**Kick-off: walking trainer for our clinic teams**

Our therapists run walking therapy in clinics that own no equipment, and we build and repair what they use. They need a lower limb rehabilitation exoskeleton with a wheeled gantry that carries body weight, for walking on real floors. We will build 60 a year.

**Patients**
- 1.50 to 1.90 m tall, up to 100 kg, 360 to 410 mm across the hips.
- Changing from one patient to the next takes no tool beyond a hex key.

**Movement**
- Hips and knees are powered, and bend to 95° for sitting and knee raising.
- Hip 100°/s, knee 130°/s. It must swing a completely limp leg forward to 30°.

**Support**
- Carries the whole patient, hanging or seated, never both at once.
- Holds a fall of 1,200 N on each side without power.
- A hand hold on each side takes 500 N. A raised knee leaves 25 mm for fingers there (ISO 13854).
- Patient and therapist can each stop it at once, and one therapist can then get the patient down without power.

**Place**
- Clinic doors are 1,000 mm wide and 2,100 mm high in the clear; ceilings are at 2,500 mm.
- At most 1,300 mm long and 140 kg, since staff push it between rooms.
- Indoors, on level floors, wiped daily with disinfectant.
- Mains 230 V, 100 W; 2 hours of training away from the socket.
- Our therapist's console plugs in by a four-pole M12 connector.

**Money and making**
- Build cost: 20,000 euros, all in.
- We are a metalworking shop with two fitters for assembly. Tooling for the whole product may cost 8,000 euros. Our own people repair these in the field, so spares should be few and easy to reach.

# The design

**What must be carried**

1. **Leg torque.** A limp leg of a 100 kg patient is about 16 kg, centred 0.45 m from the hip at 1.90 m height. I allow 5 kg of knee drive and cuff at 0.47 m and 3 kg of shank and foot at 0.92 m. Held level, that is 9.81 × (16 × 0.45 + 5 × 0.47 + 3 × 0.92) = 121 N m; at 30° it is 60 N m. Reaching 100°/s in 0.3 s adds 8.7 kg m² × 5.8 rad/s² = 50 N m, so the peak is 110 N m.

2. **Legs on a column, patient on ropes.** A free-standing exoskeleton would not stop a fall. Legs hung on the patient's ropes would falsify the measured relief. So legs, saddle, backrest and handrails ride on a lifting carriage, and the vest hangs separately.

**A gantry that clears both door and head**

3. **Two uprights, not four.** Front posts would stand where the therapist works. A top loop reaches forward instead, with the ropes 314 mm before the uprights: 1,200 N × 0.314 m = 377 N m a side. In the 50 × 2 mm S355 upright, at its 6.6 mm holes, 377 N m / 3,030 mm³ = 124 MPa. The front wheels touch the floor at least 346 mm ahead of the ropes.

4. **A loop that draws out.** A fixed loop high enough for 1.90 m would not pass the door. The 45 mm loop slides in the uprights by 200 mm, in steps of 40. Down, the machine is 2,008 mm high. Up, the safety edge under the front bar lies at 2,097 mm, about 150 mm over a tall patient in shoes, and 190 mm of loop stays in the upright.

**Lifting the pelvis and letting it float**

5. **Actuator above the carriage.** Below its lowest pin only 306 mm remain, and the actuator is 570 mm long when shut, so it hangs from a mast. It locks itself and gives 3,000 N. Carriage and legs (about 530 N, estimated), a seated patient and both hand holds ask 530 + 1,000 + 1,000 = 2,530 N. The same loads put (530 × 0.33 + 1,000 × 0.295 + 1,000 × 0.695) / 0.285 / 2 = 2.0 kN on each rail block, rated at 17.8 kN.

6. **40 mm of float.** The pelvis rises with each step, so the actuator's pin slides in slots over a spring. At 3.4 N/mm, compressed from 287 to 154 mm, the spring bears 450 N.

**One drive for four joints**

7. **Strain wave drive on the joint axis.** A screw actuator on a crank loses lever over 110° of travel: at the ends only cos 55° = 57% is left. A coaxial drive keeps its torque. Using the same module at hip and knee means one set of drive spares, and 240 a year of each bought unit, which serves the cost aim.
   - Motor: 0.75 N m × 120 × 0.75 efficiency = 67 N m. The size 20 reducer limits this to 64 N m, 113 N m peak.
   - Speed: 3,000 rpm / 120 = 150°/s.
   - Lever joint: eight M5 at 8.5 kN each, on a 23 mm radius with friction 0.1, hold 156 N m; two spring pins back them up.
   - Brake: 0.6 N m × 120 = 72 N m without power, too little for a raised thigh.

8. **Hard stops.** Lever shoulders meet a tooth 3° beyond the working range. In knee extension the stop is at 2° itself, so no fault can overstretch a knee.

9. **Passive ankle.** A 4 kg drive there would add 18 N m at 30° and take the hip to 78 N m, above its 64. A spring and plunger hold the toe up instead: 190 N × 20 mm effective lever = 3.8 N m.

**Fitting each patient**

10. **Lengths by pin, width by clamp.** Chromed 25 × 3 mm 42CrMo4 tubes slide in sleeves, and a sprung pin sets thigh (370 to 490 mm) and shank (420 to 590 mm) in 10 mm steps. At the cross-bolt hole 113 N m / 668 mm³ = 169 MPa. The hip arms slide on two 30 mm rods and clamp by lever.

**Catching a fall and keeping fingers out**

11. **Two winches.** One winch for both ropes would need 2,400 N × 28 mm = 67 N m, over the unit's 50 N m peak. Each side has its own worm winch: 40 N m / 28 mm = 1,430 N. Load pins in the rear sheaves measure the relief.

12. **Handrails on the hip arms.** They keep their distance from the knees at every width: 28 mm from the grip to the knee's foam pad. Standing 15 mm further in, they would leave fingers only 13 mm there. 500 N at the grip turns the hub with 276 N m; two 8 mm dowels 60 mm apart take 4.6 kN each, 92 MPa in shear.

13. **Thin levers, narrow slots.** A 10 mm lever swings in an 11.6 mm slot, too narrow for a 12 mm finger. Each slot ends at least 25 mm beyond the lever.

**Power, stops and cables**

14. A 25.2 V, 15 Ah battery, its charger and the controller sit in a box behind the column. One cable loops from there to each hip, and a second from hip to knee. Each joint has its driver board beside its motor. Two stop buttons on the column, one in each grip and the safety edge all open two relays in series. The grip leads run inside the handrails.

**Making 60 a year**
- Gantry and handrails: steel tube, sawn, bent, welded in a jig and powder coated; the low crossmember is a bolted aluminium flat.
- Column: 3 mm sheet, bent and welded. Two lands are faced afterwards, so both rails lie in one plane.
- Joint brackets, hip arms and joint levers: milled aluminium; the hip lever is 42CrMo4.
- Motor housings, shafts, shields and drums: turned.
- Joint covers: eleven different shapes would need eleven moulds, so they are printed in PA12 and painted.
- End caps: one shape, 240 a year, with 1° draft. This is the only mould.
- Vest, belts and straps: cut and sewn.
- Bought: reducers, motors, brakes, encoders, rails, actuator, winches, castors, saddle, battery.

**Assembly and service**
1. Weld and coat the base; fit caps and castors.
2. Bolt in the column with rails, blocks and stop sleeves; glue the foam on sill and column; screw on the winches.
3. Build the carriage; pin the actuator over its spring; fit backrest and saddle.
4. Fit the top loop, bars and sheaves.
5. Build four drive modules on the bench, with boards and covers.
6. Slide the hip arms on; hang each hip drive on two pins and two M8 screws, then add links, knee, foot and handrail.
7. Fit the pelvis belt and electrics.
8. Reeve the ropes, hook on the vest, zero the encoders, proof-load.

For service, a joint's lid comes off and the board's plugs are in reach.

**Check against the brief**
The model that follows has neither the stronger brake nor the heel monitor; it is not to be released until both are worked out as set out below.
- Patient height: met at 1.90 m by usual body proportions, with the thigh 0.245 × 1,900 = 466 mm of 490 and knee to sole 0.285 × 1,900 = 542 mm of 590, which leaves 48 mm for the shoe; at 1.50 m the thigh is about 370 mm, the shortest setting, so this is to be tested. Hip width: met, 320 to 460 mm between covers.
- Hex key only: met, with two key sizes for the loop. The loop's tube alone weighs about 12 kg, so raising it takes two people.
- 95°: met in travel, hip 108° and knee 112°; the knee folds fully only with the thigh raised. A limp thigh held level with its knee bent asks about 85 N m: within the drive's peak, but above its 64 N m and the brake's 72, so holding it there is to be tested. By this sum the brake slips, so holding it without power is missed: the shared drive needs one of 0.9 N m, which lets the motor rest: 0.9 × 120 = 108 N m, a quarter over the 85 and still under the reducer's 113. Whether it fits under the hip and knee lids has to be worked out: there is 1 mm left over the encoder that sits on the brake, and 2.5 mm between the brake and the motor's leads. The knee's lid can move out by 3 mm before the grip's finger room is used up.
- Speed: met by the motor's rating, 120 and 150°/s against 100 and 130. Limp leg at 30°: 60 of 64 N m, and 110 of the 113 N m peak while it speeds up, with estimated masses, to be tested; a gentler start lowers the peak. A straight, level leg at 121 N m exceeds the drive's peak rating and the brake, even one of 0.9 N m, so the controller must keep the knee bent while the thigh is level.
- Patient's weight: met on the ropes, 500 N of each winch's 1,430. Seated, the lift bears 2,530 of its 3,000 N, but the ratings of the bought saddle, post and clamp are still to be had from their makers. Fall and hand holds: upright (124 of 355 MPa), winch (1,200 of 1,430 N) and dowels (92 MPa, where even S235 takes 136 in shear) hold by calculation; the whole path is to be proof-loaded.
- Finger room: met, 28 mm to the knee's foam pad and 40 mm to its hard lid.
- Stops: patient and therapist each reach a button, in the grips and on the column, that cuts the drives' power. But the 72 N m brake lets a level thigh sink, so stopping at once is missed there until the stronger one is in; how far a moving leg then runs on has to be worked out and measured. Getting down: hand wheels, lift release and brake buttons work without power, but the wheels lower only 4.4 mm a turn; to be tested with one therapist.
- Door and ceiling: met, 906 mm wide at the widest hip setting, 2,008 mm high, 2,208 raised.
- Length: met, 1,165 mm with castors turned out.
- Mass: 110 kg estimated, perhaps 125; under 140, to be weighed.
- Mains: the charger gives 88 W, so 100 W leaves 12 W for losses; to be tested.
- Two hours: 378 Wh allows 189 W on average; to be tested.
- Console: a capped four-pole M12 socket on the box; its L coding is to be checked against the console's plug.
- Disinfectant: coatings, foam and webbing to be tested.
- Cost and tooling: not costed, so neither 20,000 nor 8,000 euros is shown; prices for the bought units, our own parts and the mould are needed before release. The shared drive, passive ankles, undriven wheels and printed covers serve them.
- Spares and assembly: one drive serves four joints, but its reducer comes out only with the lever off. That repair, and assembly by two fitters, are to be tried.

**Weak spots**
- The sill stands 290 mm behind the hip, the column 300 mm, the sill's foam 280 mm and the rails 271 mm. Steps are about 335 mm, and full hip extension cannot be trained. Only the controller keeps the heel clear; there is no hard stop. Foam 10 mm thick covers the sill's front and the column up to the rails, since a heel would strike bare metal there; the rails stay bare, as the carriage runs on them. Foam alone doesn't make it safe, so this need is missed: a monitor separate from the controller must open the two relays while the heel can still stop short of foam and rails. A switch in the padding would act too late, since at 100°/s a foot 0.92 m below the hip covers 160 mm in 0.1 s. How the monitor finds the heel, at every lift height and link length, has to be worked out; the stopping distance is to be measured, and shortens the step.
- At the top of the float the spring bears 316 N, so the patient feels about 210 N of the machine.
- A loop left too low can meet a tall patient's head; the safety edge then stops the lift.

design.py (build123d, millimetres) builds the pieces and their assembly, and ends with product, the parts list, where each made piece names the folder of its shop programs. Its other words: bodies: what moves as one, the first standing still; joins: how the copies of a body hold; joints: a tree, each at 0 in the pose drawn; flexible: thin and springy; stops: copies that meet at the end of a range; couples: gears, screws, belts and cables; followers: pushed along until they touch; rolls: how it runs on the floor; springs: their two ends; cables: drawn only; order: each copy with the way it comes from, and how far; show: about six seconds of the product at work; along: threaded on before the wire is fixed; slings: cloth or cord fast to two bodies; carries: the load of its use; yearly: how many are made in a year; spec: the ratings, loads, sizes and flows of such a product; drives: what moves each axis; tools: tool points with their payload. Part 1 of 5:

FILE: design.py
"""Overground gait trainer: two powered legs on a lifting column, in a wheeled gantry that carries the patient's weight.

The patient faces -y; left is +x. Each hip and knee has the same drive module, drawn along z (outward), with y toward the link that carries it.
"""
import math
from collections import defaultdict
from contextlib import contextmanager

from build123d import *


# Gantry
HALF, TUBE, TUBE_WALL, COPE = 360, 50, 2, 10  # a coped end stops COPE short of the axis that it meets
RUNNER_Z, RUNNER_FRONT, RUNNER_REAR = 160, -730, 375
CASTOR_IN, CASTOR_H, CASTOR_TRAIL, WHEEL_D, WHEEL_W, BOSS_D = 40, 120, 30, 80, 26, 25
CAP_L, CAP_NOSE, CAP_WALL, CAP_DRAFT, CAP_SCREW = 140, 20, 3.5, 1, 12
CAP_R = TUBE / 2 + 0.1 + CAP_WALL  # at the runner's end
BRACE_Y, BRACE_Z, BRACE_R = -300, 330, 130
UPRIGHT_TOP, MID_Z, FLANGE_T = 1220, 1150, 6
WELD_CLEAR, CLINCH_HOLE = 8, 8.7  # for M6: through a welded part, under a washer; a self-clinching nut
FLANGE_HOLES = [(y, z) for y in (-12, 12) for z in (-38, 38)]
TAB_T, TAB_L, SILL_HALF, SILL_W, SILL_T, HEEL_PAD = 8, 66, 325, 80, 20, 10
SILL_HOLES = [(x, y) for x in (283, 311) for y in (-24, 24)]
LOOP_D, LOOP_WALL, LOOP_R, LOOP_Z, LOOP_FRONT = 45, 3, 100, 1930, -600
LOOP_FOOT, LOOP_STEP, LOOP_RISE, NUT_BAR_D = 830, 40, 200, 14  # the loop draws out of the uprights, and is bolted at least 100 over the standing patient's head
LOOP_SCREWS = (LOOP_FOOT + 30, LOOP_FOOT + 30 + LOOP_STEP)
LOOP_VENTS = (-385, -360)
EDGE_W, EDGE_H, EDGE_HALF, STOP_LEAD_D = 25, 8, 285, 4.5  # the safety edge over the head
COLLAR_H, COLLAR_D, COLLAR_EAR, SLEEVE_D, SLEEVE_L = 26, 57, 34, 56, 185
STUB_D, STUB_IN, STUB_OUT, STUB_BOLT, REAR_BAR_ANGLE = 25, 292, 350, 308, 38
STUB_HEAD, STUB_HEAD_L, STUB_UNDER, NUT_PLATE_T = 38, 41, 15, 6  # under and in the top bars
BAR_W, BAR_H, BAR_WALL, BAR_HALF = 45, 40, 2.5, 334
BAR_TOP = STUB_D / 2 + BAR_WALL
BARS = {"front": (-285, LOOP_Z), "rear": (-LOOP_R * (1 - math.cos(math.radians(REAR_BAR_ANGLE))), LOOP_Z - LOOP_R * (1 - math.sin(math.radians(REAR_BAR_ANGLE))))}

# Suspension
ROPE_X, ROPE_D, SHEAVE_PITCH, SHEAVE_RIM, SHEAVE_W, SHEAVE_OFF, SHEAVE_UP = 225, 8, 40, 52, 18, 9, 27
GROOVE_R, GROOVE_FLANK, KEEPER_D, KEEPER_L, FLAG_T = 4.25, 15, 5, 30, 3
KEEPER_UP = SHEAVE_RIM / 2 + 1 + KEEPER_D / 2
CHEEK_T, CHEEK_GAP, CHEEK_HOLES, PIN_D = 3, 19, (23, 39), 10
WINCH_PLATE_X, WINCH_PLATE_T, WINCH_Y, WINCH_DEEP, WINCH_SHAFT, BRACKET_T = 207, 6, 76, 45, 15, 5
WORM_DROP, WORM_RATIO, WINCH_BACK, WINCH_LOW, WINCH_MOTOR_L = 27, 40, 40, -46, 95
DRUM_CORE, DRUM_FLANGE, DRUM_L, DRUM_BED, DRUM_START, GUARD_GAP = 48, 72, 68, (4, 60), BRACKET_T + 3, 2  # six turns in one layer
DRUM_HUB, DRUM_RUN_OFF, KNOT_POCKET, KNOT_Z = 36, 24, 40, 53
GEARBOX_HOLES, GUARD_HOLES = [(x, y) for x in (-20, 20) for y in (-20, 20)], [(45, y) for y in (-18, 18)]
WINCH_HOLES = [(x, z) for x in (17, 33) for z in (-35, 35)]  # from the gearbox's face
WINCH_X = ROPE_X - DRUM_RUN_OFF - DRUM_START  # the gearbox's face: the middle of the turns that run off lies in the plane of the sheaves
ROPE_PER_DEGREE = math.radians((DRUM_CORE + ROPE_D) / 2)
ROPE_Y = BARS["front"][0] - SHEAVE_OFF - SHEAVE_PITCH / 2
HANG_Z, HANG_LEAN, ROPE_TRAVEL = 1936, 11, 400  # below HANG_Z all hangs along one line, drawn inward by the vest
SPLICE_L, SPLICE_EYE, EYE_BORE, EYE_WIRE, EYE_UP, EYE_SHANK, LONG_EYE_SHANK = 84, 103, 20, 8, 18, 13, 35
SPREADER_L, SPREADER_D, SPREADER_FLAT, SPREADER_EYES, SPREADER_SLEEVE = 350, 25, 11, 140, 34
HOOK_L, HOOK_WIRE, HOOK_SMALL, HOOK_LARGE, HOOK_GAP = 64, 6, 7.5, 12, (5, 29)  # radii to the wire's middle; the gate lies between these depths
HOOK_SPAN = HOOK_L - HOOK_WIRE - HOOK_SMALL - HOOK_LARGE  # between the middles of its two ends
TACKLE_TILT = 10  # the bars hang with their front ends up
TOP_HOOK_Z = -HOOK_SMALL  # the tackle is measured from the rope's eye
EYE_REACH = SPREADER_FLAT + EYE_UP + EYE_BORE / 2 - HOOK_WIRE / 2  # from the bar's axis to the wire of a hook
SPREADER_Z = TOP_HOOK_Z - HOOK_SPAN - HOOK_LARGE - EYE_REACH
LOW_HOOK_Z = SPREADER_Z - EYE_REACH - HOOK_SMALL
HANGER_Z = LOW_HOOK_Z - HOOK_SPAN - HOOK_LARGE
VEST_T, VEST_PAD, VEST_FRONT, VEST_REAR, VEST_HEM, VEST_R, VEST_LAP = 5, 10, -166, 74, -795, 32, 24
WEB_T, BELT_T, WEB_W, RISER_TOP, RISER_L, BUCKLE_SLOT, BUCKLE_BAR = 2, 1, 50, -385, 95, 22, 4
BELTS, VEST_BACK, LOOP_X, LOOP_LOW, LOOP_L, LOOP_LEAN, LOOP_BEND = (1270, 1410), (1250, 1430), 128, 930, 290, 7, 60
HANGER_W, HANGER_LAP, LOOP_REAR_L, LOOP_BUCKLE, LOOP_TAIL, BELT_FOLD = 16, 50, 350, 190, 130, 4.2
SPARE_LOOPS = {"Red": (-402, -490), "Yellow": (-446, -535), "Blue": (-568, -580)}  # where each is sewn on, in front and behind the arm
BELT_TAILS, BELT_TAIL_X, BELT_TAIL_LEAN, SIDE_STRAP_AT, SIDE_STRAP_L = (215, 120), 68, 14, (-95, -545), 130
BUCKLE_TURN, BUCKLE_OVER = BUCKLE_SLOT + 2.4, BUCKLE_BAR + 1.5 * BELT_T + 0.2  # where webbing passes round a buckle's bar

# Column and lift
COLUMN_W, COLUMN_D, COLUMN_T, COLUMN_TOP, CAP_T, SKIM, LAND_GAP = 180, 60, 3, 1240, 4, 0.5, 66
COLUMN_FOOT = RUNNER_Z + TAB_T / 2 + SILL_T
WINDOW_W, WINDOW_LOW, WINDOW_TOP = 56, 316, 970
ANGLE_T, ANGLE_LEG, ANGLE_HOLE, ANGLE_PITCH = 4, 46, 32, 24
RAIL_X, RAIL_LOW, RAIL_L, RAIL_PITCH, RAIL_END, RAIL_H, BLOCK_L = 62, 420, 820, 60, 20, 30, 77.5  # size 20 profile rail
STRIP_W, STRIP_T, STRIP_LOW, STRIP_TOP = 55, 12, 400, 1250
STOP_OFF, STOP_D, STOP_H, STOP_GAP = 17, 12, 15, 4  # a sleeve beside each end of a rail keeps its blocks on
RAIL_HOLES = list(range(RAIL_LOW + RAIL_END, RAIL_LOW + RAIL_L, RAIL_PITCH))
STRIP_HOLES = [z + RAIL_PITCH / 2 for z in RAIL_HOLES[:-1:2]]
BLOCKS_Z, BLOCK_HOLES = (725, 1010), [(x, z) for x in (-16, 16) for z in (-18, 18)]
LIFT_DOWN, LIFT_UP = 260, 140
ROD_PIN_Z, ACTUATOR_SHUT, ACTUATOR_LUG, MAST_GAP, MAST_T, STOP_BUTTON_X = 750, 570, 30, 53, 5, 62
MAST_BUSH_D, MAST_BUSH_L, ACTUATOR_GEARS, ACTUATOR_MOTOR_Y, RELEASE_Z = 16, 20, 62, 53, -40
MAST_PIN_L = ACTUATOR_LUG + 2 * MAST_BUSH_L
FLOAT, FLOAT_SPRING_D, FLOAT_WIRE, FLOAT_COILS, FLOAT_FREE = 40, 49, 4.5, 14, 287  # 3.4 N/mm: it bears 450 of the 530 N that hang on the lift
STOP_REACH = (BLOCK_L + STOP_D) / 2 + STOP_GAP
LIFT_STOPS = (BLOCKS_Z[0] - LIFT_DOWN - STOP_REACH, BLOCKS_Z[1] + LIFT_UP + FLOAT + STOP_REACH)  # beyond the ends of actuator and float together
MAST_PIN_Z = ROD_PIN_Z + LIFT_UP + ACTUATOR_SHUT
FLOAT_SPRING_L = MAST_PIN_Z - ACTUATOR_GEARS - COLUMN_TOP - CAP_T
CARRIAGE_T, CARRIAGE_LOW, CARRIAGE_TOP = 15, 695, 1160
CARRIAGE_Y = SKIM - COLUMN_D / 2 - STRIP_T - RAIL_H - CARRIAGE_T  # its front face
PROP_W, PROP_T, PROP_LOW, PROP_SCREWS, CHEEK_LOW, BLOCK_SCREW_SUNK = 30, 10, 905, (980, 950), 1044, 5.2
FORK_W, FORK_GAP, FORK_HOLES = 48, 26, [(x, z) for x in (-15, 15) for z in (-28, 28)]

# Pelvis, backrest, saddle, handrails
PELVIS_Z, PELVIS_Y, PELVIS_PITCH, PELVIS_ROD = 1105, -143, 64, 30
PELVIS_CHEEK_X, PELVIS_CHEEK_T, PELVIS_FRONT, PELVIS_SCREWS = 70, 20, -199, (1055, 1075, 1135, 1150)
BACK_W, BACK_LOW, BACK_TOP, BACK_T, BACK_PAD, BACK_SCREWS = 300, 1135, 1510, 5, 25, (1170, 1290)
LEG_X, WIDTH_IN, WIDTH_OUT, ARM_T, SLIDE_W, SLIDE_H = 205, 17, 53, 30, 110, 50
SLIDE_BUSH_D, SLIDE_BUSH_L, SLIDE_BUSH_IN, WIDTH_CLAMP = 40, 50, 21, 32  # plain bushes, 2.6 MPa at the worst 3900 N; the outer ones reach from the slide into the arm, and centre it
SLIDE_L = LEG_X - ARM_T / 2 - WIDTH_IN - PELVIS_CHEEK_X - PELVIS_CHEEK_T / 2
PELVIS_ROD_HALF = LEG_X + ARM_T / 2 + WIDTH_OUT
SLIDE_HOLES = [(y, z) for y in (-9, 9) for z in (-14, 14)]
HANDRAIL_D, HANDRAIL_R, HANDRAIL_X, HANDRAIL_Z, HANDRAIL_FRONT, HANDRAIL_TOP = 32, 64, 377, 1045, -695, 1282
GRIP_D, GRIP_START, HUB_T, HUB_L, HUB_PCD = 46, -530, 8, 36, 60
GRIP_CAP, GRIP_SPIGOT, GRIP_STOP_D, GRIP_STOP_L, GRIP_STOP_STROKE = 3, 7, 16, 36, 2
PELVIS_BELT_Y, PELVIS_BELT_Z, PELVIS_BELT_STOWED = -266, 1098, PELVIS_FRONT - 4  # its anchors on the hip arms, and where it lies out of use
SADDLE_Y, SADDLE_Z, SEAT_TUBE_LOW, SEAT_TUBE_TOP, POST_D, POST_LOW, SADDLE_DOWN = -295, 832, 720, 802, 27.2, 540, 12
SADDLE_PLATE_T, SADDLE_PLATE_TOP, SEAT_TUBE_RAW = 6, 895, 26  # the tube's bore until it is welded on

# Legs: lengths and angles as set, left then right
HIP_Y, HIP_Z, EYE_Y, NECK, NECK_SCREWS = -330, 983, 129, 20, (104, 130)
NECK_DOWELS, NECK_DOWEL_L, DIAMOND_LAND = (91, 117), 24, 2.2  # a round and a diamond pin set the leg plumb and carry its sideways moment
THIGH, THIGH_RANGE, SHANK, SHANK_RANGE = 380, (370, 490), {1: 500, -1: 460}, (420, 590)  # in steps of TICK
HIP_POSE, KNEE_POSE = {1: 3, -1: 5}, {1: 4, -1: 6}
HIP_RANGE, KNEE_RANGE, ANKLE_RANGE, OVERRUN = (-21, 108), (-2, 112), (-25, 15), 3
HIP_STOPS = (HIP_RANGE[1] + OVERRUN, OVERRUN - HIP_RANGE[0])  # how far a lever can swing forward and backward
KNEE_STOPS = (-KNEE_RANGE[0], KNEE_RANGE[1] + OVERRUN)  # no overrun in extension, so that no fault can overstretch a knee; the controller comes to rest at straight
LINK_D, LINK_GROUND, LINK_WALL, LINK_SLEEVE, LINK_COLLAR, TICK = 25, 24.94, 3, 32, 37, 10
SLOT_W, SLOT_DEEP = 5.7, 1.9  # blind, so that the tube stays closed against the cuff's twist
INDEX_D, INDEX_DRAW, GUIDE_D, GUIDE_DOG, GUIDE_L, GUIDE_PLAY = 5, 5, 5.5, 2, 8, 0.2
SOCKET, SOCKET_L, HIP_SOCKET, KNEE_SOCKET, SOCKET_FLOOR, SOCKET_BOLT = 32, 33, 73, 56, 5, 21
THIGH_TUBE_L, SHANK_TUBE_L = 238, 253
THIGH_SLEEVE = (100, 233, 205)  # its ends and its clamp, above the knee
SHANK_SLEEVE = (27, 242, 227)  # the same above the ankle
THIGH_SLEEVE_SCREW, SHANK_SLEEVE_SCREW, SLEEVE_SEAT = 122, 65, 25  # the tips of these screws pin the sleeves
KNEE_BLOCK_TOP, CUFF_HOLES = 150, [(x, y) for x in (-21, 21) for y in (105, 140)]
CUFF_T, CUFF_LOW, CUFF_H, CUFF_BACK, CUFF_TIP = 5, 84, 88, 62, -150
CUFF_SLOT, CUFF_BAR, CUFF_LINER, CUFF_SPACER_D = CUFF_TIP + 14, CUFF_TIP + 25, CUFF_TIP + 52, 12
THIGH_STRAP_Z, THIGH_STRAP_Y, THIGH_STRAP_W, HOOK_TAPE = 116, -48, 44, (-116, -66)
PAD_HALF, PAD_LOW, PAD_TOP, PAD_R, PAD_BINDING = 95, 45, 138, 24, 8
TAPE_T, FOOT_STRAP_W = 1, 25
STRAP_LAP = WEB_T + 2 * TAPE_T  # from one half of a strap to the other, with hook and loop tape between them
BAR_T, BAR_HOLES = 2, (-14, 14)  # of the bars that clamp the ends of thigh and calf straps
CALF_U, CALF_R, CALF_LOW, CALF_TOP, CALF_STRAP_Z, CALF_WALLS = -75, 58, 118, 214, 160, (5, 10)  # the shell is thin at its tip, thick at its root
ANKLE_H, ANKLE_W, ANKLE_FRONT, ANKLE_REAR, ANKLE_TOP = 78, 42, -33, 39, 112
ANKLE_ROOF, ANKLE_PIN, STIRRUP_HUB_D, STIRRUP_HUB_L, STIRRUP_HALF, STIRRUP_T, KEY_W, KEY_H = 20, 12, 22, 16, 29, 6, 28, 10
ANKLE_SLOT = STIRRUP_HUB_L + 2.2  # the hub, the flanges of two bushes, and play
SPRING_Y, SPRING_D, SPRING_WIRE, SPRING_COILS, SPRING_L, SPRING_FREE = 27, 14, 2.5, 15, 60, 71  # 190 N: the toe stays up until 3.8 N m, three times what a limp shod foot asks
PLUNGER_D, PLUNGER_TIP, PLUNGER_HEAD, SPRING_PLUG = 8, 4, 6, 12
PLUNGER_SEAT = ANKLE_TOP - SPRING_PLUG - SPRING_L - PLUNGER_HEAD
PLUNGER_LOW = (ANKLE_ROOF + (SPRING_Y - PLUNGER_TIP / 2) * math.sin(math.radians(ANKLE_RANGE[0]))) / math.cos(math.radians(ANKLE_RANGE[0]))  # it meets the stirrup with the foot level
FOOT_U, FOOT_W, HEEL, TOE, TRAY_T, TRAY_H, TREAD_T, OUTSOLE_T = -75, 116, 95, -145, 4, 27, 4, 8
INSOLE_T, INSOLE_TAB, SOLE_PLUG_Y, SOLE_PLUG_TOP, SOLE_PLUG_L = 1, 9, 32, -72, 55
TRAY_HOLES = [(x, y) for x in (-28, 28) for y in (-16, 16)]
FOOT_STRAPS, STRAP_UP, STRAP_R, TOE_RISE, ANKLE_RISE, BUCKLE_SCREW, BUCKLE_DIAL = {"toe": -100, "instep": -44, "heel": 62}, 19, 36, 46, 84, -17, 8

# Drive module, along its axis from the lever's middle
LEVER_T, LEVER_R, LEVER_CUT, TOOTH_HALF, HUB_SPIGOT, DRIVE_PIN_D, DRIVE_PIN_L, OUTPUT_DEEP = 10, 46, 31, 7, 30, 5, 20, 9
OUTPUT, SEAT, PLATE_BACK, INPUT, STACK, SHIELD, BRAKE, ENCODER = 8, 27, 37, 58.5, 59, 79, 84, 98.5
REDUCER_OD, REDUCER_BODY, REDUCER_PCD, OUTPUT_D, OUTPUT_PCD, INPUT_D, INPUT_PCD, RATIO = 95, 74, 84, 62, 46, 34, 27.5, 120  # size 20 strain wave unit
STATOR_D, STATOR_L, ROTOR_BORE, SHAFT_D, MOTOR_OD, TIE_PCD, BRAKE_PCD, ENCODER_EARS = 70, 10, 40, 8, 94, 84, 48, 37
BLOCK_HALF, BLOCK_LOW, BLOCK_TOP, BLOCK_IN, BRIDGE_T = 28, 51, 75, -20, 5
BRIDGE_HOLES, INNER_COVER_HOLES, COVER_BOSSES, SENSOR_EARS = [(-21, 61), (21, 61)], [(0, -20), (0, 22)], [(-40, 0), (40, 0)], 28
SHELF_T, SHELF_Y, SHELF_HOLES, STANDOFF_L = 2, 49, [(-18, 66), (18, 66)], 10
DRIVER_W, DRIVER_L, DRIVER_U, BOARD_T = 70, 58, 74, 1.6
DRIVER_HOLES = [(x, y) for x in (-31, 31) for y in (-25, 25)]
DRIVER_PLUGS = {"feed": (19.5, 24.5), "motor": (-5.6, -1), "hall": (11, 14), "brake": (20.5, 14), "encoder": (9, 23), "angle": (31.9, -12), "sole": (31.9, -1)}  # from its middle, across and outward
MOTOR_PLUG_L = 20  # it lies under the board and is pushed in from the outer end

# Covers
WALL, COVER_IN, BARREL_R, BOX_HALF, BOX_TOP, SEAM, SLOT_HALF = 2.5, -28, 51, 39, 90, 0.5, 5.8  # the slot keeps a 12 mm finger out
HIP_R, HIP_DISC, HIP_OUT, HIP_BACK, HIP_UNDER, HUMP_TOP = 70, 40, 109, 95, 25, 79  # the box stands out as far as the coaxial drive needs
KNEE_OUT, KNEE_PAD, KNEE_BOX_OUT, KNEE_BOX_TOP = HIP_OUT, 12, 72, 186  # the raised knee's pad passes the grip at 28, more than FINGER
HIP_LID_SCREWS = [(x, BOX_TOP - 9.5) for x in (10 - BARREL_R, HIP_BACK - 9.5)]
LID, LUG_T, FINGER, SOLE_LEAD_Y = 8, 3, 25, 78  # a slot ends FINGER beyond its lever, ISO 13854
HIP_SOCKETS, KNEE_PLUG = [(72, 55, 17), (72, 86, 12)], (0, 88)  # place and thread of the feed from the box, and of the way on to the knee

# Electrics box
BOX_W, BOX_D, BOX_LOW, BOX_H, BOX_T = 300, 110, 720, 220, 2
BOX_SCREWS = [(x, z) for x in (-60, 60) for z in (732, 928)]
LID_SCREWS = [(x, z) for x in (-136, 136) for z in (745, 915)]
BATTERY_AT, BATTERY_HOLES = (-75, 830), [(x, z) for x in (-40, 40) for z in (-82, 82)]
CHARGER_AT, CHARGER_HOLES = (62, 772), [(x, z) for x in (-56, 56) for z in (-18, 18)]
CONTROLLER_AT, CONTROLLER_W, CONTROLLER_L, BATTERY_POLES = (53, 876), 146, 112, 11
CONTROLLER_HOLES = [(x, z) for x in (-68, 68) for z in (-51, 51)]
CONTROLLER_PLUGS = {"battery": (65, 3.6), "charger": (52, 28), "switch": (54, 42), "left stop": (22, 41), "right stop": (37, 41), "lift": (9, 39.5),
                    "console": (-66, 4), "left leg": (-65, -24), "right leg": (65, -24), "left winch": (-30, -48), "right winch": (6, -48),
                    "left grip": (-48, -48), "right grip": (38, -48), "safety edge": (53, -48)}  # from its middle, to the right and down
COIL_AT, COIL_R = (195, 15, 800), 66  # the spare length of the left leg's cable
GLAND_Y, GLANDS_Z, GLAND_L, CONSOLE_Z, INLET_AT, SWITCH_AT, DUCT_X, DUCTS_Z = 116, (850, 900), 23, 790, (102, 775), (102, 820), 45, (813, 1150)
STOP_GLANDS = {"left grip": (1, 88, 924), "right grip": (-1, 88, 924), "safety edge": (-1, 60, 924)}  # side, y and z

X, Y, Z = Vector(1, 0, 0), Vector(0, 1, 0), Vector(0, 0, 1)
UP = (Align.CENTER, Align.CENTER, Align.MIN)
CUT = Mode.SUBTRACT
SIDES = {1: "Left", -1: "Right"}
PITCH = {3: 0.5, 4: 0.7, 5: 0.8, 6: 1, 8: 1.25, 10: 1, 12: 1.75, 16: 1.5, 22: 1.5}
CLEAR = {3: 3.4, 4: 4.5, 5: 5.5, 6: 6.6, 8: 9}
HEAD = {3: 5.5, 4: 7, 5: 8.5, 6: 10, 8: 13}
LEAD_IN, CHIP_ROOM, PRESS = 0.5, 4, 0.03  # a dowel's hole is reamed PRESS under size
FEATURES = []  # the stock, profiles and holes of the pieces built so far, for their programs


# ---------------------------------------------------------------- Features

def ring(pcd, count, start=0):
    """Points on a bolt circle."""
    return [(pcd / 2 * math.cos(a), pcd / 2 * math.sin(a)) for a in (math.radians(start + 360 * k / count) for k in range(count))]


def level(points, z):
    return [(x, y, z) for x, y in points]


def block(x0, x1, y0, y1, z0, z1, mode=Mode.ADD):
    with Locations(((x0 + x1) / 2, (y0 + y1) / 2, (z0 + z1) / 2)):
        Box(abs(x1 - x0), abs(y1 - y0), abs(z1 - z0), mode=mode)


def rod(spots, along, d, length, mode=Mode.ADD):
    with Locations(*[Plane(p, z_dir=along) for p in spots]):
        Cylinder(d / 2, length, align=UP, mode=mode)


def prism(sketch, start, end, plane=Plane.XY, mode=Mode.ADD):
    extrude(plane.offset(start) * sketch, amount=end - start, dir=plane.z_dir, mode=mode)


def shape(points, radius=0):
    """A polygon with rounded corners; a corner may carry its own radius as a third number."""
    with BuildSketch() as s:
        with BuildLine():
            Polyline([p[:2] for p in points], close=True)
        make_face()
        for p in points:
            if r := (p[2] if len(p) > 2 else radius):
                fillet(s.vertices().sort_by_distance((*p[:2], 0))[0], r)
    return s.sketch


def panel(x0, x1, y0, y1, radius=0):
    return shape([(x0, y0), (x1, y0), (x1, y1), (x0, y1)], radius)


def pierce(points, d):
    with Locations(*points):
        Circle(d / 2, mode=CUT)


def hole(spots, along, d, depth, fit=False, sink=0, flat=False, blind=False):
    """Drilled holes. fit: reamed or bored, with a lead-in; sink: the diameter of a countersink; flat: with a square floor."""
    sink = d + 2 * LEAD_IN if fit and not sink else max(sink, 0)
    FEATURES.extend(("hole", dict(at=Vector(p), along=along, d=d, depth=depth, fit=fit, sink=sink, flat=flat, blind=blind)) for p in spots)
    rod(spots, along, d, depth, CUT)
    if sink:
        with Locations(*[Plane(p, z_dir=along) for p in spots]):
            Cone(sink / 2, d / 2, (sink - d) / 2, align=UP, mode=CUT)


def tap(spots, along, d, depth, blind=True):
    """Tapped holes; a blind one is drilled three pitches deeper."""
    FEATURES.extend(("hole", dict(at=Vector(p), along=along, d=d, depth=depth, tap=True, blind=blind)) for p in spots)
    rod(spots, along, d, depth, CUT)
    if blind:
        rod(spots, along, round(d - PITCH[d] + 0.01, 1), depth + 3 * PITCH[d], CUT)


def dowel_hole(spots, along, d, depth):
    """Blind reamed holes, drilled deeper for the reamer's lead and its chips."""
    hole(spots, along, d, depth, fit=True, blind=True)
    rod(spots, along, round(d - 0.2, 1), depth + CHIP_ROOM, CUT)


def counterbore(spots, along, d, deep, through):
    hole(spots, along, CLEAR[d], through)
    hole(spots, along, HEAD[d] + (0.5 if d < 5 else 1), deep, flat=True)


def turned(points, mode=Mode.ADD):
    """A body of revolution about z from (r, z) points; a third number chamfers that corner."""
    profile = []
    for before, p, after in zip(points[-1:] + points[:-1], points, points[1:] + points[:1]):
        corner = Vector(p[:2])
        profile += [tuple(corner + (Vector(q[:2]) - corner).normalized() * p[2])[:2] for q in (before, after)] if len(p) > 2 else [p]
    FEATURES.append(("profile", profile))
    revolve(Plane.XZ * shape(profile), Axis.Z, mode=mode)


def sawn(axis, start, end, **section):
    """A length of tube, box section, or round or flat bar."""
    FEATURES.append(("saw", dict(axis=axis, start=start, end=end, section=section)))
    with BuildSketch() as s:
        if section["type"] == "tube":
            Circle(section["d"] / 2)
            Circle(section["d"] / 2 - section["wall"], mode=CUT)
        elif section["type"] == "round":
            Circle(section["d"] / 2)
        elif section["type"] == "box":
            RectangleRounded(section["w"], section["h"], section["r"])
            RectangleRounded(section["w"] - 2 * section["wall"], section["h"] - 2 * section["wall"], section["r"] - section["wall"], mode=CUT)
        else:
            Rectangle(section["w"], section["h"])
    prism(s.sketch, start, end, {"X": Plane.YZ, "Y": Plane.ZX, "Z": Plane.XY}[axis])


def bent(points, d, wall, radius):
    """A tube along a line of straights and bends."""
    points = [Vector(p) for p in points]
    FEATURES.append(("bend", dict(points=points, d=d, wall=wall, radius=radius)))
    with BuildLine() as path:
        FilletPolyline(points, radius=radius)
    with BuildSketch(Plane(points[0], z_dir=points[1] - points[0])) as s:
        Circle(d / 2)
        Circle(d / 2 - wall, mode=CUT)
    sweep(s.sketch, path.wire())


def plate(sketch, thick, plane=Plane.XY):
    """A flat blank cut from sheet."""
    FEATURES.append(("blank", dict(flat=sketch, thick=thick, plane=plane)))
    prism(sketch, 0, thick, plane)


class Strip:
    """Sheet with parallel bends. points: the middle of the sheet in a plane; the blank's x runs along them, its y along the plane's normal."""

    def __init__(self, points, thick, radius, plane=Plane.XY):
        self.thick, self.plane = thick, plane
        self.points = [Vector(p) for p in points]
        self.ways = [(b - a).normalized() for a, b in zip(self.points, self.points[1:])]
        self.starts, self.flats, self.bends = [0.0], [], []
        edge = 0.0
        for i, (a, b) in enumerate(zip(self.ways, self.ways[1:])):
            r = radius[i] if isinstance(radius, list) else radius
            turn = math.atan2(a.cross(b).Z, a.dot(b))
            k = 0.38 if r <= thick else 0.43 if r <= 3 * thick else 0.5
            setback = (r + thick / 2) * math.tan(abs(turn) / 2)
            x0 = self.x(i, (self.points[i + 1] - self.points[i]).length - setback)
            x1 = x0 + abs(turn) * (r + k * thick)
            self.flats.append((edge, x0))
            self.bends.append(dict(x0=x0, x1=x1, angle=-math.degrees(turn), radius=r, k=k))
            self.starts.append(x1 - setback)
            edge = x1
        self.length = self.x(len(self.ways) - 1, (self.points[-1] - self.points[-2]).length)
        self.flats.append((edge, self.length))

    def x(self, leg, distance):
        """Where a point of that leg, so far from its first corner, lies in the blank."""
        return self.starts[leg] + distance

    def face(self, leg):
        way = self.ways[leg]
        up = way.cross(Z)
        return Plane(self.plane.location * Plane(self.points[leg] - way * self.starts[leg] - up * self.thick / 2, way, up).location)

    def fold(self, flat):
        FEATURES.append(("blank", dict(flat=flat, thick=self.thick, plane=self.face(0), strip=self)))
        blank, solids = flat.face(), []
        for leg, (x0, x1) in enumerate(self.flats):
            for part in blank.intersect(Face.make_rect(x1 - x0, 9000).moved(Pos((x0 + x1) / 2, 0))).faces():
                solids.append(Solid.extrude(self.face(leg) * part, self.face(leg).z_dir * self.thick))
        for leg, bend in enumerate(self.bends):
            face, x0, x1 = self.face(leg), bend["x0"], bend["x1"]
            boxes = [Compound(blank.intersect(Edge.make_line((x, -4000), (x, 4000))).edges()).bounding_box() for x in (x0 + 1e-5, x1 - 1e-5)]
            (a0, a1), (b0, b1) = [(round(b.min.Y, 3), round(b.max.Y, 3)) for b in boxes]
            axis = Axis(face.from_local_coords((x0, 0, self.thick + bend["radius"] if bend["angle"] > 0 else -bend["radius"])), face.y_dir * (-1 if bend["angle"] > 0 else 1))
            sections = []
            for f in [0] if (a0, a1) == (b0, b1) else [k / 8 for k in range(9)]:
                y0, y1 = a0 + (b0 - a0) * f, a1 + (b1 - a1) * f
                corners = [face.from_local_coords((x0, y, z)) for y, z in ((y0, 0), (y1, 0), (y1, self.thick), (y0, self.thick))]
                sections.append(Wire.make_polygon(corners).rotate(axis, abs(bend["angle"]) * f))
            solids.append(Solid.make_loft(sections) if len(sections) > 1 else Solid.revolve(Face(sections[0]), abs(bend["angle"]), axis))
        add(solids[0].fuse(*solids[1:], tol=1e-3))

    def band(self, low, high, holes=(), d=0):
        """Folds a blank of one width."""
        with BuildSketch() as flat:
            add(panel(0, self.length, low, high))
            if holes:
                pierce(holes, d)
        self.fold(flat.sketch)


# ---------------------------------------------------------------- Gantry

def make_runner():
    with BuildPart() as p:
        sawn("Y", RUNNER_FRONT, RUNNER_REAR, type="tube", d=TUBE, wall=TUBE_WALL)
        hole([(0, y, TUBE / 2) for y in (RUNNER_FRONT + CASTOR_IN, RUNNER_REAR - CASTOR_IN)], -Z, BOSS_D, TUBE)
        hole([(0, y, TUBE / 2) for y in (0, BRACE_Y)], -Z, 6, 5)  # vents of upright and brace
        for s in SIDES:
            hole([(s * TUBE / 2, y, 0) for y in (RUNNER_FRONT + CAP_SCREW, RUNNER_REAR - CAP_SCREW)], -s * X, 3.3, 3)  # for tapping screws
    return p.part


def make_castor_boss():
    r, h = BOSS_D / 2 - 0.1, RUNNER_Z + 21.5 - CASTOR_H
    with BuildPart() as p:
        turned([(0, 0), (r, 0, 0.5), (r, h, 0.5), (0, h)])
        tap([(0, 0, 0)], Z, 12, 27)
    return p.part


def cap_body(inset=0):
    """The end cap's drafted outside, or with an inset the hollow in it."""
    r = CAP_R + (CAP_L - CAP_NOSE) * math.tan(math.radians(CAP_DRAFT)) - inset
    low = CASTOR_H + 1 - RUNNER_Z + inset
    with BuildPart() as p:
        with BuildSketch(Plane.XZ.offset(CAP_NOSE - CAP_L)):
            Circle(r)
            add(shape([(-r, 0), (-r, low, 8 - inset), (r, low, 8 - inset), (r, 0)]))
        extrude(amount=CAP_L - inset, taper=CAP_DRAFT)
        fillet(p.faces().sort_by(Axis.Y)[0].edges(), 5.5 - inset)
    return p.part


def make_end_cap(drilled=True):
    """Slides over the runner's end, which lies at y = 0."""
    with BuildPart() as p:
        add(cap_body())
        add(cap_body(CAP_WALL), mode=CUT)
        prism(shape([(-13, CASTOR_IN - 14, 6), (13, CASTOR_IN - 14, 6), (15, CAP_L), (-15, CAP_L)]), -TUBE, -TUBE / 2, mode=CUT)  # for the castor's boss
        for s in SIDES if drilled else ():
            hole([(s * (CAP_R + 0.3), CAP_SCREW, 0)], -s * X, CLEAR[4], 6)
    return p.part


def make_upright():
    with BuildPart() as p:
        sawn("Z", COPE, UPRIGHT_TOP - RUNNER_Z, type="tube", d=TUBE, wall=TUBE_WALL)
        hole([(0, -30, 0)], Y, TUBE, 60, flat=True)
        hole([(0, TUBE / 2, z - RUNNER_Z) for z in range(LOOP_SCREWS[0], LOOP_SCREWS[1] + LOOP_RISE + 1, LOOP_STEP)], -Y, CLEAR[6], 5)
    return p.part


def make_brace():
    rise = BRACE_Z - RUNNER_Z
    with BuildPart() as p:
        bent([(0, BRACE_Y, COPE), (0, BRACE_Y, rise), (0, -COPE, rise)], TUBE, TUBE_WALL, BRACE_R)
        hole([(0, BRACE_Y - 30, 0)], Y, TUBE, 60, flat=True)
        hole([(0, 0, rise + 30)], -Z, TUBE, 60, flat=True)
    return p.part


def make_middle_tube():
    with BuildPart() as p:
        sawn("X", COLUMN_W / 2 + FLANGE_T, HALF - COPE, type="tube", d=TUBE, wall=TUBE_WALL)
        hole([(HALF, 0, 30)], -Z, TUBE, 60, flat=True)
    return p.part


def make_middle_flange():
    with BuildSketch() as flat:
        RectangleRounded(COLUMN_D, 100, 6)
        pierce(FLANGE_HOLES, WELD_CLEAR)
        pierce([(0, 0)], 10)
    with BuildPart() as p:
        plate(flat.sketch, FLANGE_T, Plane.YZ)
    return p.part


def make_winch_plate():
    with BuildSketch() as flat:
        RectangleRounded(52, 90, 4)
        pierce([(WINCH_X + x - WINCH_PLATE_X, z) for x, z in WINCH_HOLES], CLEAR[5])
    with BuildPart() as p:
        plate(flat.sketch, WINCH_PLATE_T, Plane.XZ)
    return p.part


def make_sill_tab():
    edge = HALF - TUBE / 2
    with BuildPart() as p:
        plate(shape([(edge - TAB_L, -SILL_W / 2, 6), (edge, -SILL_W / 2), (edge, SILL_W / 2), (edge - TAB_L, SILL_W / 2, 6)]), TAB_T)
        tap(level(SILL_HOLES, TAB_T), -Z, 6, TAB_T, blind=False)
    return p.part


def make_sill():
    """The low crossmember."""
    with BuildPart() as p:
        sawn("X", -SILL_HALF, SILL_HALF, type="rect", w=SILL_W, h=SILL_T)
        hole([(s * x, y, SILL_T / 2) for s in SIDES for x, y in SILL_HOLES], -Z, WELD_CLEAR, SILL_T)
        tap([(s * (COLUMN_W / 2 + ANGLE_HOLE), t * ANGLE_PITCH / 2, SILL_T / 2) for s in SIDES for t in SIDES], -Z, 6, SILL_T, blind=False)
    return p.part


def make_heel_pad(half, high):
    """Foam on the front of sill or column, for a heel that comes too far back; its lower edge is z = 0."""
    with BuildPart() as p:
        plate(panel(-half, half, 0, high, 4), HEEL_PAD, Plane.XZ)
    return p.part


def make_top_loop():
    side = [(0, LOOP_FOOT), (0, LOOP_Z), (LOOP_FRONT, LOOP_Z)]
    with BuildPart() as p:
        bent([(-HALF, *q) for q in side] + [(HALF, *q) for q in side[::-1]], LOOP_D, LOOP_WALL, LOOP_R)
        for s in SIDES:
            hole([(s * (HALF - LOOP_D / 2 - 1), y, z) for y, z in BARS.values()], s * X, STUB_D, 15, flat=True)
            hole([(s * HALF, LOOP_D / 2, z) for z in (*LOOP_SCREWS, sum(LOOP_SCREWS) / 2)], -Y, CLEAR[6], 4)  # the middle one takes the nut bar's plug weld
            hole([(s * HALF, y, LOOP_Z - LOOP_D / 2) for y in LOOP_VENTS], Z, 5, 4)
    return p.part


def make_nut_bar():
    """Gives the screws in the loop's foot their thread."""
    with BuildPart() as p:
        sawn("Z", LOOP_SCREWS[0] - 15, LOOP_SCREWS[1] + 15, type="round", d=NUT_BAR_D)
        tap([(0, NUT_BAR_D / 2, z) for z in LOOP_SCREWS], -Y, 6, NUT_BAR_D, blind=False)
    return p.part


def make_stub():
    """The flat on its head keeps a top bar from rolling under the pull of the ropes; y is up."""
    r, head, length = STUB_D / 2 - 0.1, STUB_HEAD / 2, STUB_OUT - STUB_IN
    with BuildPart() as p:
        turned([(0, 0), (head, 0, 1), (head, STUB_HEAD_L, 0.5), (r, STUB_HEAD_L), (r, length, 0.5), (0, length)])
        block(-head, head, STUB_D / 2, STUB_HEAD, 0, length, CUT)
        block(-head, head, -STUB_UNDER, -STUB_HEAD, 0, length, CUT)
        hole([(0, STUB_D / 2, STUB_BOLT - STUB_IN)], -Y, CLEAR[8], STUB_D / 2 + STUB_UNDER)
    return p.part


SHEAVE_HOLES = [(t * x, -SHEAVE_OFF) for t in SIDES for x in CHEEK_HOLES]


def make_nut_plate():
    with BuildPart() as p:
        plate(panel(-47, 47, -14.5, 14.5, 2), NUT_PLATE_T)
        tap(level(SHEAVE_HOLES, NUT_PLATE_T), -Z, 5, NUT_PLATE_T, blind=False)
    return p.part


def make_top_bar():
    """Lies on the stubs with its notched ends."""
    with BuildPart() as p:
        sawn("X", -BAR_HALF, BAR_HALF, type="box", w=BAR_W, h=BAR_H, wall=BAR_WALL, r=8)
        for s in SIDES:
            block(s * (STUB_IN - 3), s * BAR_HALF, -BAR_W, BAR_W, -BAR_H, BAR_H / 2 - BAR_TOP, CUT)
            hole([(s * STUB_BOLT, 0, BAR_H / 2)], -Z, CLEAR[8] + 1, BAR_WALL)
            hole([(s * ROPE_X + x, y, BAR_H / 2) for x, y in SHEAVE_HOLES], -Z, CLEAR[5], BAR_WALL)
    return p.part


def make_safety_edge():
    """Under the front top bar. A head opens both stop loops with 25 N, and the lift stands within 2 of the 5 mm that the edge then still gives."""
    with BuildPart() as p:
        prism(shape([(-EDGE_W / 2, 0), (-EDGE_W / 2, -EDGE_H, 6), (EDGE_W / 2, -EDGE_H, 6), (EDGE_W / 2, 0)]), -EDGE_HALF, EDGE_HALF, Plane.YZ)
    return p.part


def make_collar_half():
    """Two of these clamp the upright below z = 0 and the loop above it."""
    with BuildPart() as p:
        with BuildSketch(Plane.XY.offset(-COLLAR_H / 2)) as s:
            Circle(COLLAR_D / 2)
            Rectangle(2 * COLLAR_EAR + 12, 16)
            fillet(s.vertices().filter_by(lambda v: abs(v.Y) > 1 and abs(v.X) < COLLAR_D / 2), 3.5)
            add(panel(-50, 50, -50, 0.5), mode=CUT)
        extrude(amount=COLLAR_H)
        rod([(0, 0, -COLLAR_H)], Z, LOOP_D, 2 * COLLAR_H, CUT)
        rod([(0, 0, 0)], -Z, TUBE, COLLAR_H, CUT)
        hole([(COLLAR_EAR + 1, 8, 0)], -Y, CLEAR[5], 8)
        tap([(-COLLAR_EAR - 1, 8, 0)], -Y, 5, 8, blind=False)
    return p.part


def make_upright_sleeve():
    with BuildPart() as p:
        turned([(LOOP_D / 2, 0), (SLEEVE_D / 2, 0, 1), (SLEEVE_D / 2, SLEEVE_L, 1), (LOOP_D / 2, SLEEVE_L)])
    return p.part


def make_castor_stem():
    with BuildPart() as p:
        turned([(0, 95), (9, 95), (9, 98), (7, 98), (7, CASTOR_H - 6), (17, CASTOR_H - 6), (17, CASTOR_H), (6, CASTOR_H), (6, CASTOR_H + 22), (0, CASTOR_H + 22)])
    return p.part


def make_castor_fork():
    axle = (-CASTOR_TRAIL, WHEEL_D / 2)
    with BuildSketch() as side:
        add(shape([(20, 106, 5), (-34, 106, 16), (-56, 70, 20), (-56, 40), (-8, 28), (20, 80, 20)]))
        with Locations(axle):
            Circle(27)
    with BuildPart() as p:
        prism(side.sketch, -20, 20, Plane.YZ)
        rod([(0, 0, 90)], Z, 42, CASTOR_H - 96)
        block(-WHEEL_W / 2 - 1, WHEEL_W / 2 + 1, -80, 40, 0, WHEEL_D + 4, CUT)
        rod([(-15, *axle)], X, 10, 30)
        for s in SIDES:
            rod([(s * 20, *axle)], -s * X, 34, 2, CUT)
            rod([(s * 20, -CASTOR_TRAIL, WHEEL_D + 10)], -s * X, 7, 3, CUT)  # the pedal's pin lies sunk
        rod([(0, 0, 94.8)], Z, 18.4, 3.1, CUT)
        rod([(0, 0, 95)], Z, 14.1, 30, CUT)
        block(-15, 15, -52, -24, 100, 109)  # brake pedal
    return p.part


def make_castor_wheel():
    with BuildPart() as p:
        Cylinder(WHEEL_D / 2, WHEEL_W)
        fillet(p.edges().filter_by(GeomType.CIRCLE), 7)
        Cylinder(10, WHEEL_W + 1.8)
        Hole(5.03)
    return p.part


def make_castor_hub_cap():
    with BuildPart() as p:
        turned([(0, 0), (17, 0), (17, 3, 0.8), (0, 3)])
    return p.part


# ---------------------------------------------------------------- Suspension

def make_sheave_cheek():
    """Stands beyond the sheave's rim, for the pin that keeps a slack rope in its groove."""
    x, reach, head = CHEEK_GAP / 2 + CHEEK_T / 2, CHEEK_HOLES[1] + 7, KEEPER_UP + 6
    strip = Strip([(x, SHEAVE_UP + head), (x, CHEEK_T / 2), (reach, CHEEK_T / 2)], CHEEK_T, CHEEK_T, Plane.XZ)
    with BuildSketch() as flat:
        add(shape([(0, -8, 5), (head, -20, 20), (strip.length, -20, 4), (strip.length, 20, 4), (head, 20, 20), (0, 8, 5)]))
        pierce([(head, 0)], PIN_D + 0.2)
        pierce([(head - KEEPER_UP, 0)], KEEPER_D)
        pierce([(strip.x(1, h - x), 0) for h in CHEEK_HOLES], CLEAR[5])
    with BuildPart() as p:
        strip.fold(flat.sketch)
    return p.part


def make_sheave():
    rim, half, middle = SHEAVE_RIM / 2, SHEAVE_W / 2, (SHEAVE_PITCH - ROPE_D) / 2 + GROOVE_R
    flank = math.radians(GROOVE_FLANK)
    apex, mouth = middle - GROOVE_R / math.sin(flank), rim + 2
    flare = (mouth - apex) * math.tan(flank)
    with BuildPart() as p:
        turned([(0, -half), (rim, -half, 0.5), (rim, half, 0.5), (0, half)])
        revolve(Plane.XZ * shape([(mouth, -flare), (apex, 0, GROOVE_R), (mouth, flare)]), Axis.Z, mode=CUT)
        FEATURES.append(("rope groove", dict(middle=middle, radius=GROOVE_R, flank=flank)))
        hole([(0, 0, half)], -Z, PIN_D + 0.1, SHEAVE_W)
    return p.part


def make_shoulder_screw(length):
    """ISO 7379, 10 mm shoulder, M8."""
    with BuildPart() as p:
        turned([(0, 7), (8, 7, 0.6), (8, 0), (4.98, 0), (4.98, -length), (4, -length), (4, -length - 13, 0.6), (0, -length - 13)])
        with BuildSketch(Plane.XY.offset(7)):
            RegularPolygon(2.5, 6, major_radius=False)
        extrude(amount=-4, mode=CUT)
    return p.part


def make_load_pin():
    """The rope's keeper passes through its flag and holds its measuring axis upright, where it reads 0.86 of the rope's pull."""
    length = CHEEK_GAP + 2 * CHEEK_T
    with BuildPart() as p:
        turned([(0, 12), (8, 12, 0.6), (8, 0), (4.98, 0), (4.98, -length), (4, -length), (4, -length - 13, 0.6), (0, -length - 13)])
        prism(shape([(0, -7), (KEEPER_UP + 6, -6, 5), (KEEPER_UP + 6, 6, 5), (0, 7)]), 0, FLAG_T)
        rod([(KEEPER_UP, 0, 0)], Z, KEEPER_D + 0.4, FLAG_T, CUT)
    return p.part


def make_winch_bracket():
    """Carries a gearbox with its face on z = 0; x is the rear."""
    foot = TUBE / 2 + WINCH_PLATE_T + BRACKET_T / 2 - WINCH_Y
    strip = Strip([(BRACKET_T / 2, 53), (BRACKET_T / 2, foot), (41, foot)], BRACKET_T, 8, Plane.ZX)
    with BuildSketch() as flat:
        add(panel(0, strip.length, -43, 43, 5))
        pierce([(53, 0)], 22)
    with BuildPart() as p:
        strip.fold(flat.sketch)
        hole(level(GEARBOX_HOLES, BRACKET_T), -Z, CLEAR[5], BRACKET_T, sink=11.3)
        tap(level(GUARD_HOLES, BRACKET_T), -Z, 4, BRACKET_T, blind=False)
        tap([(foot - BRACKET_T / 2, y, z) for z, y in WINCH_HOLES], X, 5, BRACKET_T, blind=False)
    return p.part


def make_winch_motor():
    """Gearbox about its output, which is x and takes the shaft from either side; the worm lies under it, and the motor hangs down."""
    half = WINCH_DEEP / 2
    with BuildPart() as p:
        prism(panel(-32, WINCH_BACK, WINCH_LOW, 32, 6), -half, half, Plane.YZ)
        rod([(0, -8, WINCH_LOW)], -Z, 42, WINCH_MOTOR_L)
        rod([(-half, 0, 0)], X, WINCH_SHAFT + 0.1, WINCH_DEEP, CUT)
        rod([(-6.1, 0, 0)], X, 41, 12.2, CUT)
        rod([(0, -20, -WORM_DROP)], Y, 13.1, 20 + WINCH_BACK, CUT)
        for s in SIDES:
            rod([(s * half, y, z) for y, z in GEARBOX_HOLES], -s * X, 5, 12, CUT)
    return p.part


def make_winch_wheel():
    """A smooth wheel on the worm's free end lowers the patient without power, 4.4 mm a turn; z = 0 is the gearbox's back."""
    with BuildPart() as p:
        turned([(0, -19.9 - WINCH_BACK), (6.5, -19.9 - WINCH_BACK), (6.5, 22), (30, 22, 3), (30, 34, 3), (0, 34)])
        rod([(19, 0, 34)], -Z, 16, 6, CUT)  # finger dish
    return p.part


def make_winch_shaft():
    """With its worm wheel; the gearbox's face is z = 0."""
    end = DRUM_START + DRUM_HUB - 0.5
    with BuildPart() as p:  # key 5 x 5 x 32, DIN 6885
        rod([(0, 0, 1 - WINCH_DEEP)], Z, WINCH_SHAFT - 0.02, end + WINCH_DEEP - 1)
        rod([(0, 0, -WINCH_DEEP / 2 - 6)], Z, 40, 12)
        rod([(0, 0, 0.1)], Z, 20, DRUM_START - 0.1)
        block(0, 9.5, -2.48, 2.48, DRUM_START + 2, end - 1.5)
        rod([(0, 0, end)], -Z, 6, 16, CUT)
    return p.part

def make_drum():
    """The rope's figure-eight knot and its tail lie in the hollow end, and turn with it. Two turns stay on with the top loop raised and all rope paid out."""
    core, rim, pocket, (start, end) = DRUM_CORE / 2, DRUM_FLANGE / 2, KNOT_POCKET / 2, DRUM_BED
    with BuildPart() as p:
        turned([(0, 0), (rim, 0, 0.5), (rim, start), (core, start), (core, end), (rim, end), (rim, DRUM_L, 0.5), (pocket, DRUM_L, 1), (pocket, DRUM_HUB), (0, DRUM_HUB)])
        hole([(0, 0, 0)], Z, WINCH_SHAFT, DRUM_L, fit=True)
        block(0, 9.8, -2.5, 2.5, 0, DRUM_HUB, CUT)
        hole([(-core, 0, KNOT_Z)], X, ROPE_D + 0.5, core - pocket + 2, sink=ROPE_D + 3)
    return p.part


def make_drum_guard():
    """Keeps a slack rope between the drum's flanges, and fingers out; the rope leaves on its open side, toward the bracket's foot."""
    bore, top = DRUM_FLANGE / 2 + GUARD_GAP, DRUM_START + DRUM_L + 2 * GUARD_GAP
    with BuildPart() as p:
        turned([(0, BRACKET_T), (bore + WALL, BRACKET_T), (bore + WALL, top + WALL, 2), (0, top + WALL)])
        prism(panel(25, 51, -25, 25, 5), BRACKET_T, BRACKET_T + 4)
        rod([(0, 0, 0)], Z, 2 * bore, top, CUT)
        block(-50, -21, -50, 50, 0, DRUM_START + DRUM_BED[1], CUT)
        rod(level(GUARD_HOLES, 0), Z, CLEAR[4], top, CUT)
    return p.part


def make_washer(bore, d, thick):
    with BuildPart() as p:
        Cylinder(d / 2, thick, align=UP)
        Hole(bore / 2)
    return p.part


def make_rope_eye():
    bore = 8
    middle = bore - HOOK_WIRE / 2 - SPLICE_EYE - 0.05
    with BuildPart() as p:
        rod([(0, 0, 0)], -Z, 12, -middle - bore - 2)
        with Locations(Plane.YZ.shift_origin((0, 0, middle))):
            Torus(bore + ROPE_D / 2, ROPE_D / 2)
    return p.part


def make_splice_sleeve():
    with BuildPart() as p:
        turned([(6, -1), (8, -1, 1), (8, 1 - SPLICE_L, 1), (6, 1 - SPLICE_L)])
    return p.part


def make_carabiner():
    """Pear-shaped, with the middle of its narrow end at the origin and its gate on the straight side, toward +x."""
    lean = math.degrees(math.atan2(HOOK_LARGE - HOOK_SMALL, HOOK_SPAN))
    with BuildPart() as p:
        with BuildLine(Plane.XZ) as path:
            hinge = Line((HOOK_SMALL, -HOOK_GAP[0]), (HOOK_SMALL, 0))
            narrow = CenterArc((0, 0), HOOK_SMALL, 0, 180 - 2 * lean)
            wide = CenterArc((HOOK_SMALL - HOOK_LARGE, -HOOK_SPAN), HOOK_LARGE, 180 - 2 * lean, 180 + 2 * lean)
            Line(narrow @ 1, wide @ 0)
            Line(wide @ 1, (HOOK_SMALL, -HOOK_GAP[1]))
        with BuildSketch(Plane(hinge @ 0)):
            Circle(HOOK_WIRE / 2)
        sweep(path=path.wire())
    return p.part


def make_carabiner_gate():
    with BuildPart() as p:
        rod([(HOOK_SMALL, 0, -HOOK_GAP[0])], -Z, HOOK_WIRE + 0.5, HOOK_GAP[1] - HOOK_GAP[0])
    return p.part


def make_eye_bolt(shank):
    """DIN 580 M8."""
    with BuildPart() as p:
        turned([(0, -shank), (4, -shank, 0.6), (4, 0), (10, 0), (8, 6), (0, 6)])
        with Locations(Plane.YZ.shift_origin((0, 0, EYE_UP))):
            Torus((EYE_BORE + EYE_WIRE) / 2, EYE_WIRE / 2 - 0.03)
    return p.part


SPREADER_SEATS, SPREADER_NUT = [(0, 1), (-SPREADER_EYES, -1), (SPREADER_EYES, -1)], (0, -1)  # along the bar, and up or down; the middle eye goes through, to a lock nut


def make_spreader_bar():
    r, half = SPREADER_D / 2, SPREADER_L / 2
    with BuildPart() as p:
        turned([(0, -half), (r, -half, 1), (r, half, 1), (0, half)])
        for z, up in (*SPREADER_SEATS, SPREADER_NUT):
            hole([(0, up * r, z)], -up * Y, 21, r - SPREADER_FLAT, flat=True)
        hole([(0, SPREADER_FLAT, 0)], -Y, 8.5, 2 * SPREADER_FLAT)
        tap([(0, -SPREADER_FLAT, s * SPREADER_EYES) for s in SIDES], Y, 8, 15)
    return p.part


def make_spreader_sleeve():
    r, half = SPREADER_SLEEVE / 2, SPREADER_L / 2 - 0.5
    with BuildPart() as p:
        turned([(SPREADER_D / 2, -half), (r, -half, 1), (r, half, 1), (SPREADER_D / 2, half)])
        for z, up in (*SPREADER_SEATS, SPREADER_NUT):
            rod([(0, 0, z)], up * Y, 21, r, CUT)
    return p.part


def make_vest_side(s, padding=False):
    """Cloth from the chest round to the back, with a peak for each riser and the armhole between; or the foam inside it."""
    thick, inset, edge = (VEST_PAD, VEST_T + VEST_PAD / 2, 4) if padding else (VEST_T, VEST_T / 2, 0)
    front, rear, out = VEST_FRONT + inset, VEST_REAR - inset, VEST_R + VEST_T - inset
    strip = Strip([(-s * (VEST_LAP - edge), front), (s * out, front), (s * out, rear), (-s * (2 if padding else VEST_LAP), rear)], thick, out - thick / 2)
    (a, b), (c, d) = [(bend["x0"], bend["x1"]) for bend in strip.bends]
    hem = [(0, 0, 12), (b + 20, 0, 60), (c - 30, 70, 60), (strip.length, 70, 1)]
    neck = [(strip.length, -450), (d, -435), (c, -420), (c - 15, -425, 15), (c - 55, -520, 15), (b + 75, -520, 15), (b + 25, -385, 10), (b, -392), (a, -425), (0, -480)]
    with BuildPart() as p:
        strip.fold(shape([(x, VEST_HEM + z + edge, r) for x, z, r in hem] + [(x, z - 3 * edge, *r) for x, z, *r in neck]))
    return p.part


def hang_x(z):
    """How far from the middle the line of a rope's tackle lies at height z."""
    return ROPE_X - (HANG_Z - z) * math.tan(math.radians(HANG_LEAN))


def make_vest_back():
    """Joins the two sides of the vest."""
    low, high = VEST_BACK
    with BuildPart() as p:
        plate(shape([(5 - hang_x(low), low), (hang_x(low) - 5, low), (hang_x(high) - 5, high), (5 - hang_x(high), high)], 3), WEB_T, Plane.XZ)
    return p.part


def through_buckle(reach):
    """The way of webbing round the ladder bar of a buckle that lies on y = 0, and of its tail in three folds."""
    tail = [(x, -BUCKLE_OVER - BELT_FOLD * k) for k, x in ((0, reach), (1, reach), (1, BUCKLE_TURN + 12), (2, BUCKLE_TURN + 12), (2, reach))]
    return [(BUCKLE_TURN, -BELT_T / 2), (BUCKLE_TURN, -BUCKLE_OVER), *tail]


def make_belt_end(z):
    """Webbing from the vest's front, which is y = 0, to a buckle; its free tail lies folded, and lets each end out by 190 or more."""
    root = hang_x(z) - 8
    with BuildPart() as p:
        Strip([(root, -BELT_T / 2), *through_buckle(root + 25)], BELT_T, BELT_T).band(-WEB_W / 2 + 1, WEB_W / 2 - 1)
    return p.part


def make_pull_strap(width, length):
    """Hangs from z = 0; a belt is drawn tight by it, or the vest down."""
    with BuildPart() as p:
        plate(panel(-width / 2, width / 2, -length, 0, 2), BELT_T, Plane.XZ)
    return p.part


def make_riser():
    with BuildPart() as p:
        plate(panel(-WEB_W / 2, WEB_W / 2, RISER_TOP - RISER_L, RISER_TOP, 1), WEB_T, Plane.XZ)
    return p.part


HANGER_ROOM = HOOK_WIRE / 2 + BELT_T  # from the middle of a hook's wire to that of the webbing beside it


def hanger_line(way):
    """The wire of a hook, the outer layer of its loop at the riser's top, and that layer's direction and outward side; way: -1 front, 1 rear."""
    root = Vector((VEST_FRONT if way < 0 else VEST_REAR) + way * (WEB_T + 1.5 * BELT_T), RISER_TOP + 4)
    wire = Vector(way * SPREADER_EYES, HANGER_Z).rotate(Axis.Z, -TACKLE_TILT) - Y * SPLICE_EYE
    along = (wire - root).normalized().rotate(Axis.Z, -way * math.degrees(math.asin(HANGER_ROOM / (wire - root).length)))
    return wire, root, along, Vector(along.Y, -along.X) * way


def make_hanger_loop(way):
    """Webbing of one width, 10 kN, through a carabiner; both its ends are box-stitched to the riser over HANGER_LAP."""
    wire, root, along, aside = hanger_line(way)
    inward, down = -X * way * BELT_T, Y * (RISER_TOP - HANGER_LAP - root.Y)
    corner = root + (inward - aside * BELT_T) / (1 + aside.X * way)
    crown = wire + along * (HOOK_LARGE + 0.8 - math.sqrt((HOOK_LARGE - HOOK_WIRE / 2) ** 2 - (HANGER_W / 2) ** 2))  # its edges bear on the hook's curve
    path = [root + inward + down, corner, corner + along * 16, wire - along * 5 - aside * HANGER_ROOM, crown - aside * HANGER_ROOM, crown + aside * HANGER_ROOM, root, root + down]
    with BuildPart() as p:
        Strip(path, BELT_T, [5, 4, 4, 3.2, 3.2, 4], Plane.YZ).band(-HANGER_W / 2, HANGER_W / 2)
    return p.part


def make_hanger_cover(way):
    """Cloth that is sewn on a loop against chafing, and carries nothing."""
    wire, root, along, aside = hanger_line(way)
    top, world = (wire - root).dot(along) - 7, lambda v: Vector(0, v.X, v.Y)
    with BuildPart() as p:
        plate(shape([(2, -23), (0.35 * top, -23), (top, -9), (top, 9), (0.35 * top, 23), (2, 23)], 2), BELT_T, Plane(world(root + aside * BELT_T / 2), world(along), world(aside)))
    return p.part


def make_spare_loop():
    """A further hanging point, for a shorter patient."""
    with BuildPart() as p:
        Strip([(0, WEB_T / 2), (16, WEB_T / 2), (56, 10), (54, 20), (14, 1.9 * WEB_T), (2, 1.9 * WEB_T)], WEB_T, 3).band(-20, 20)
    return p.part
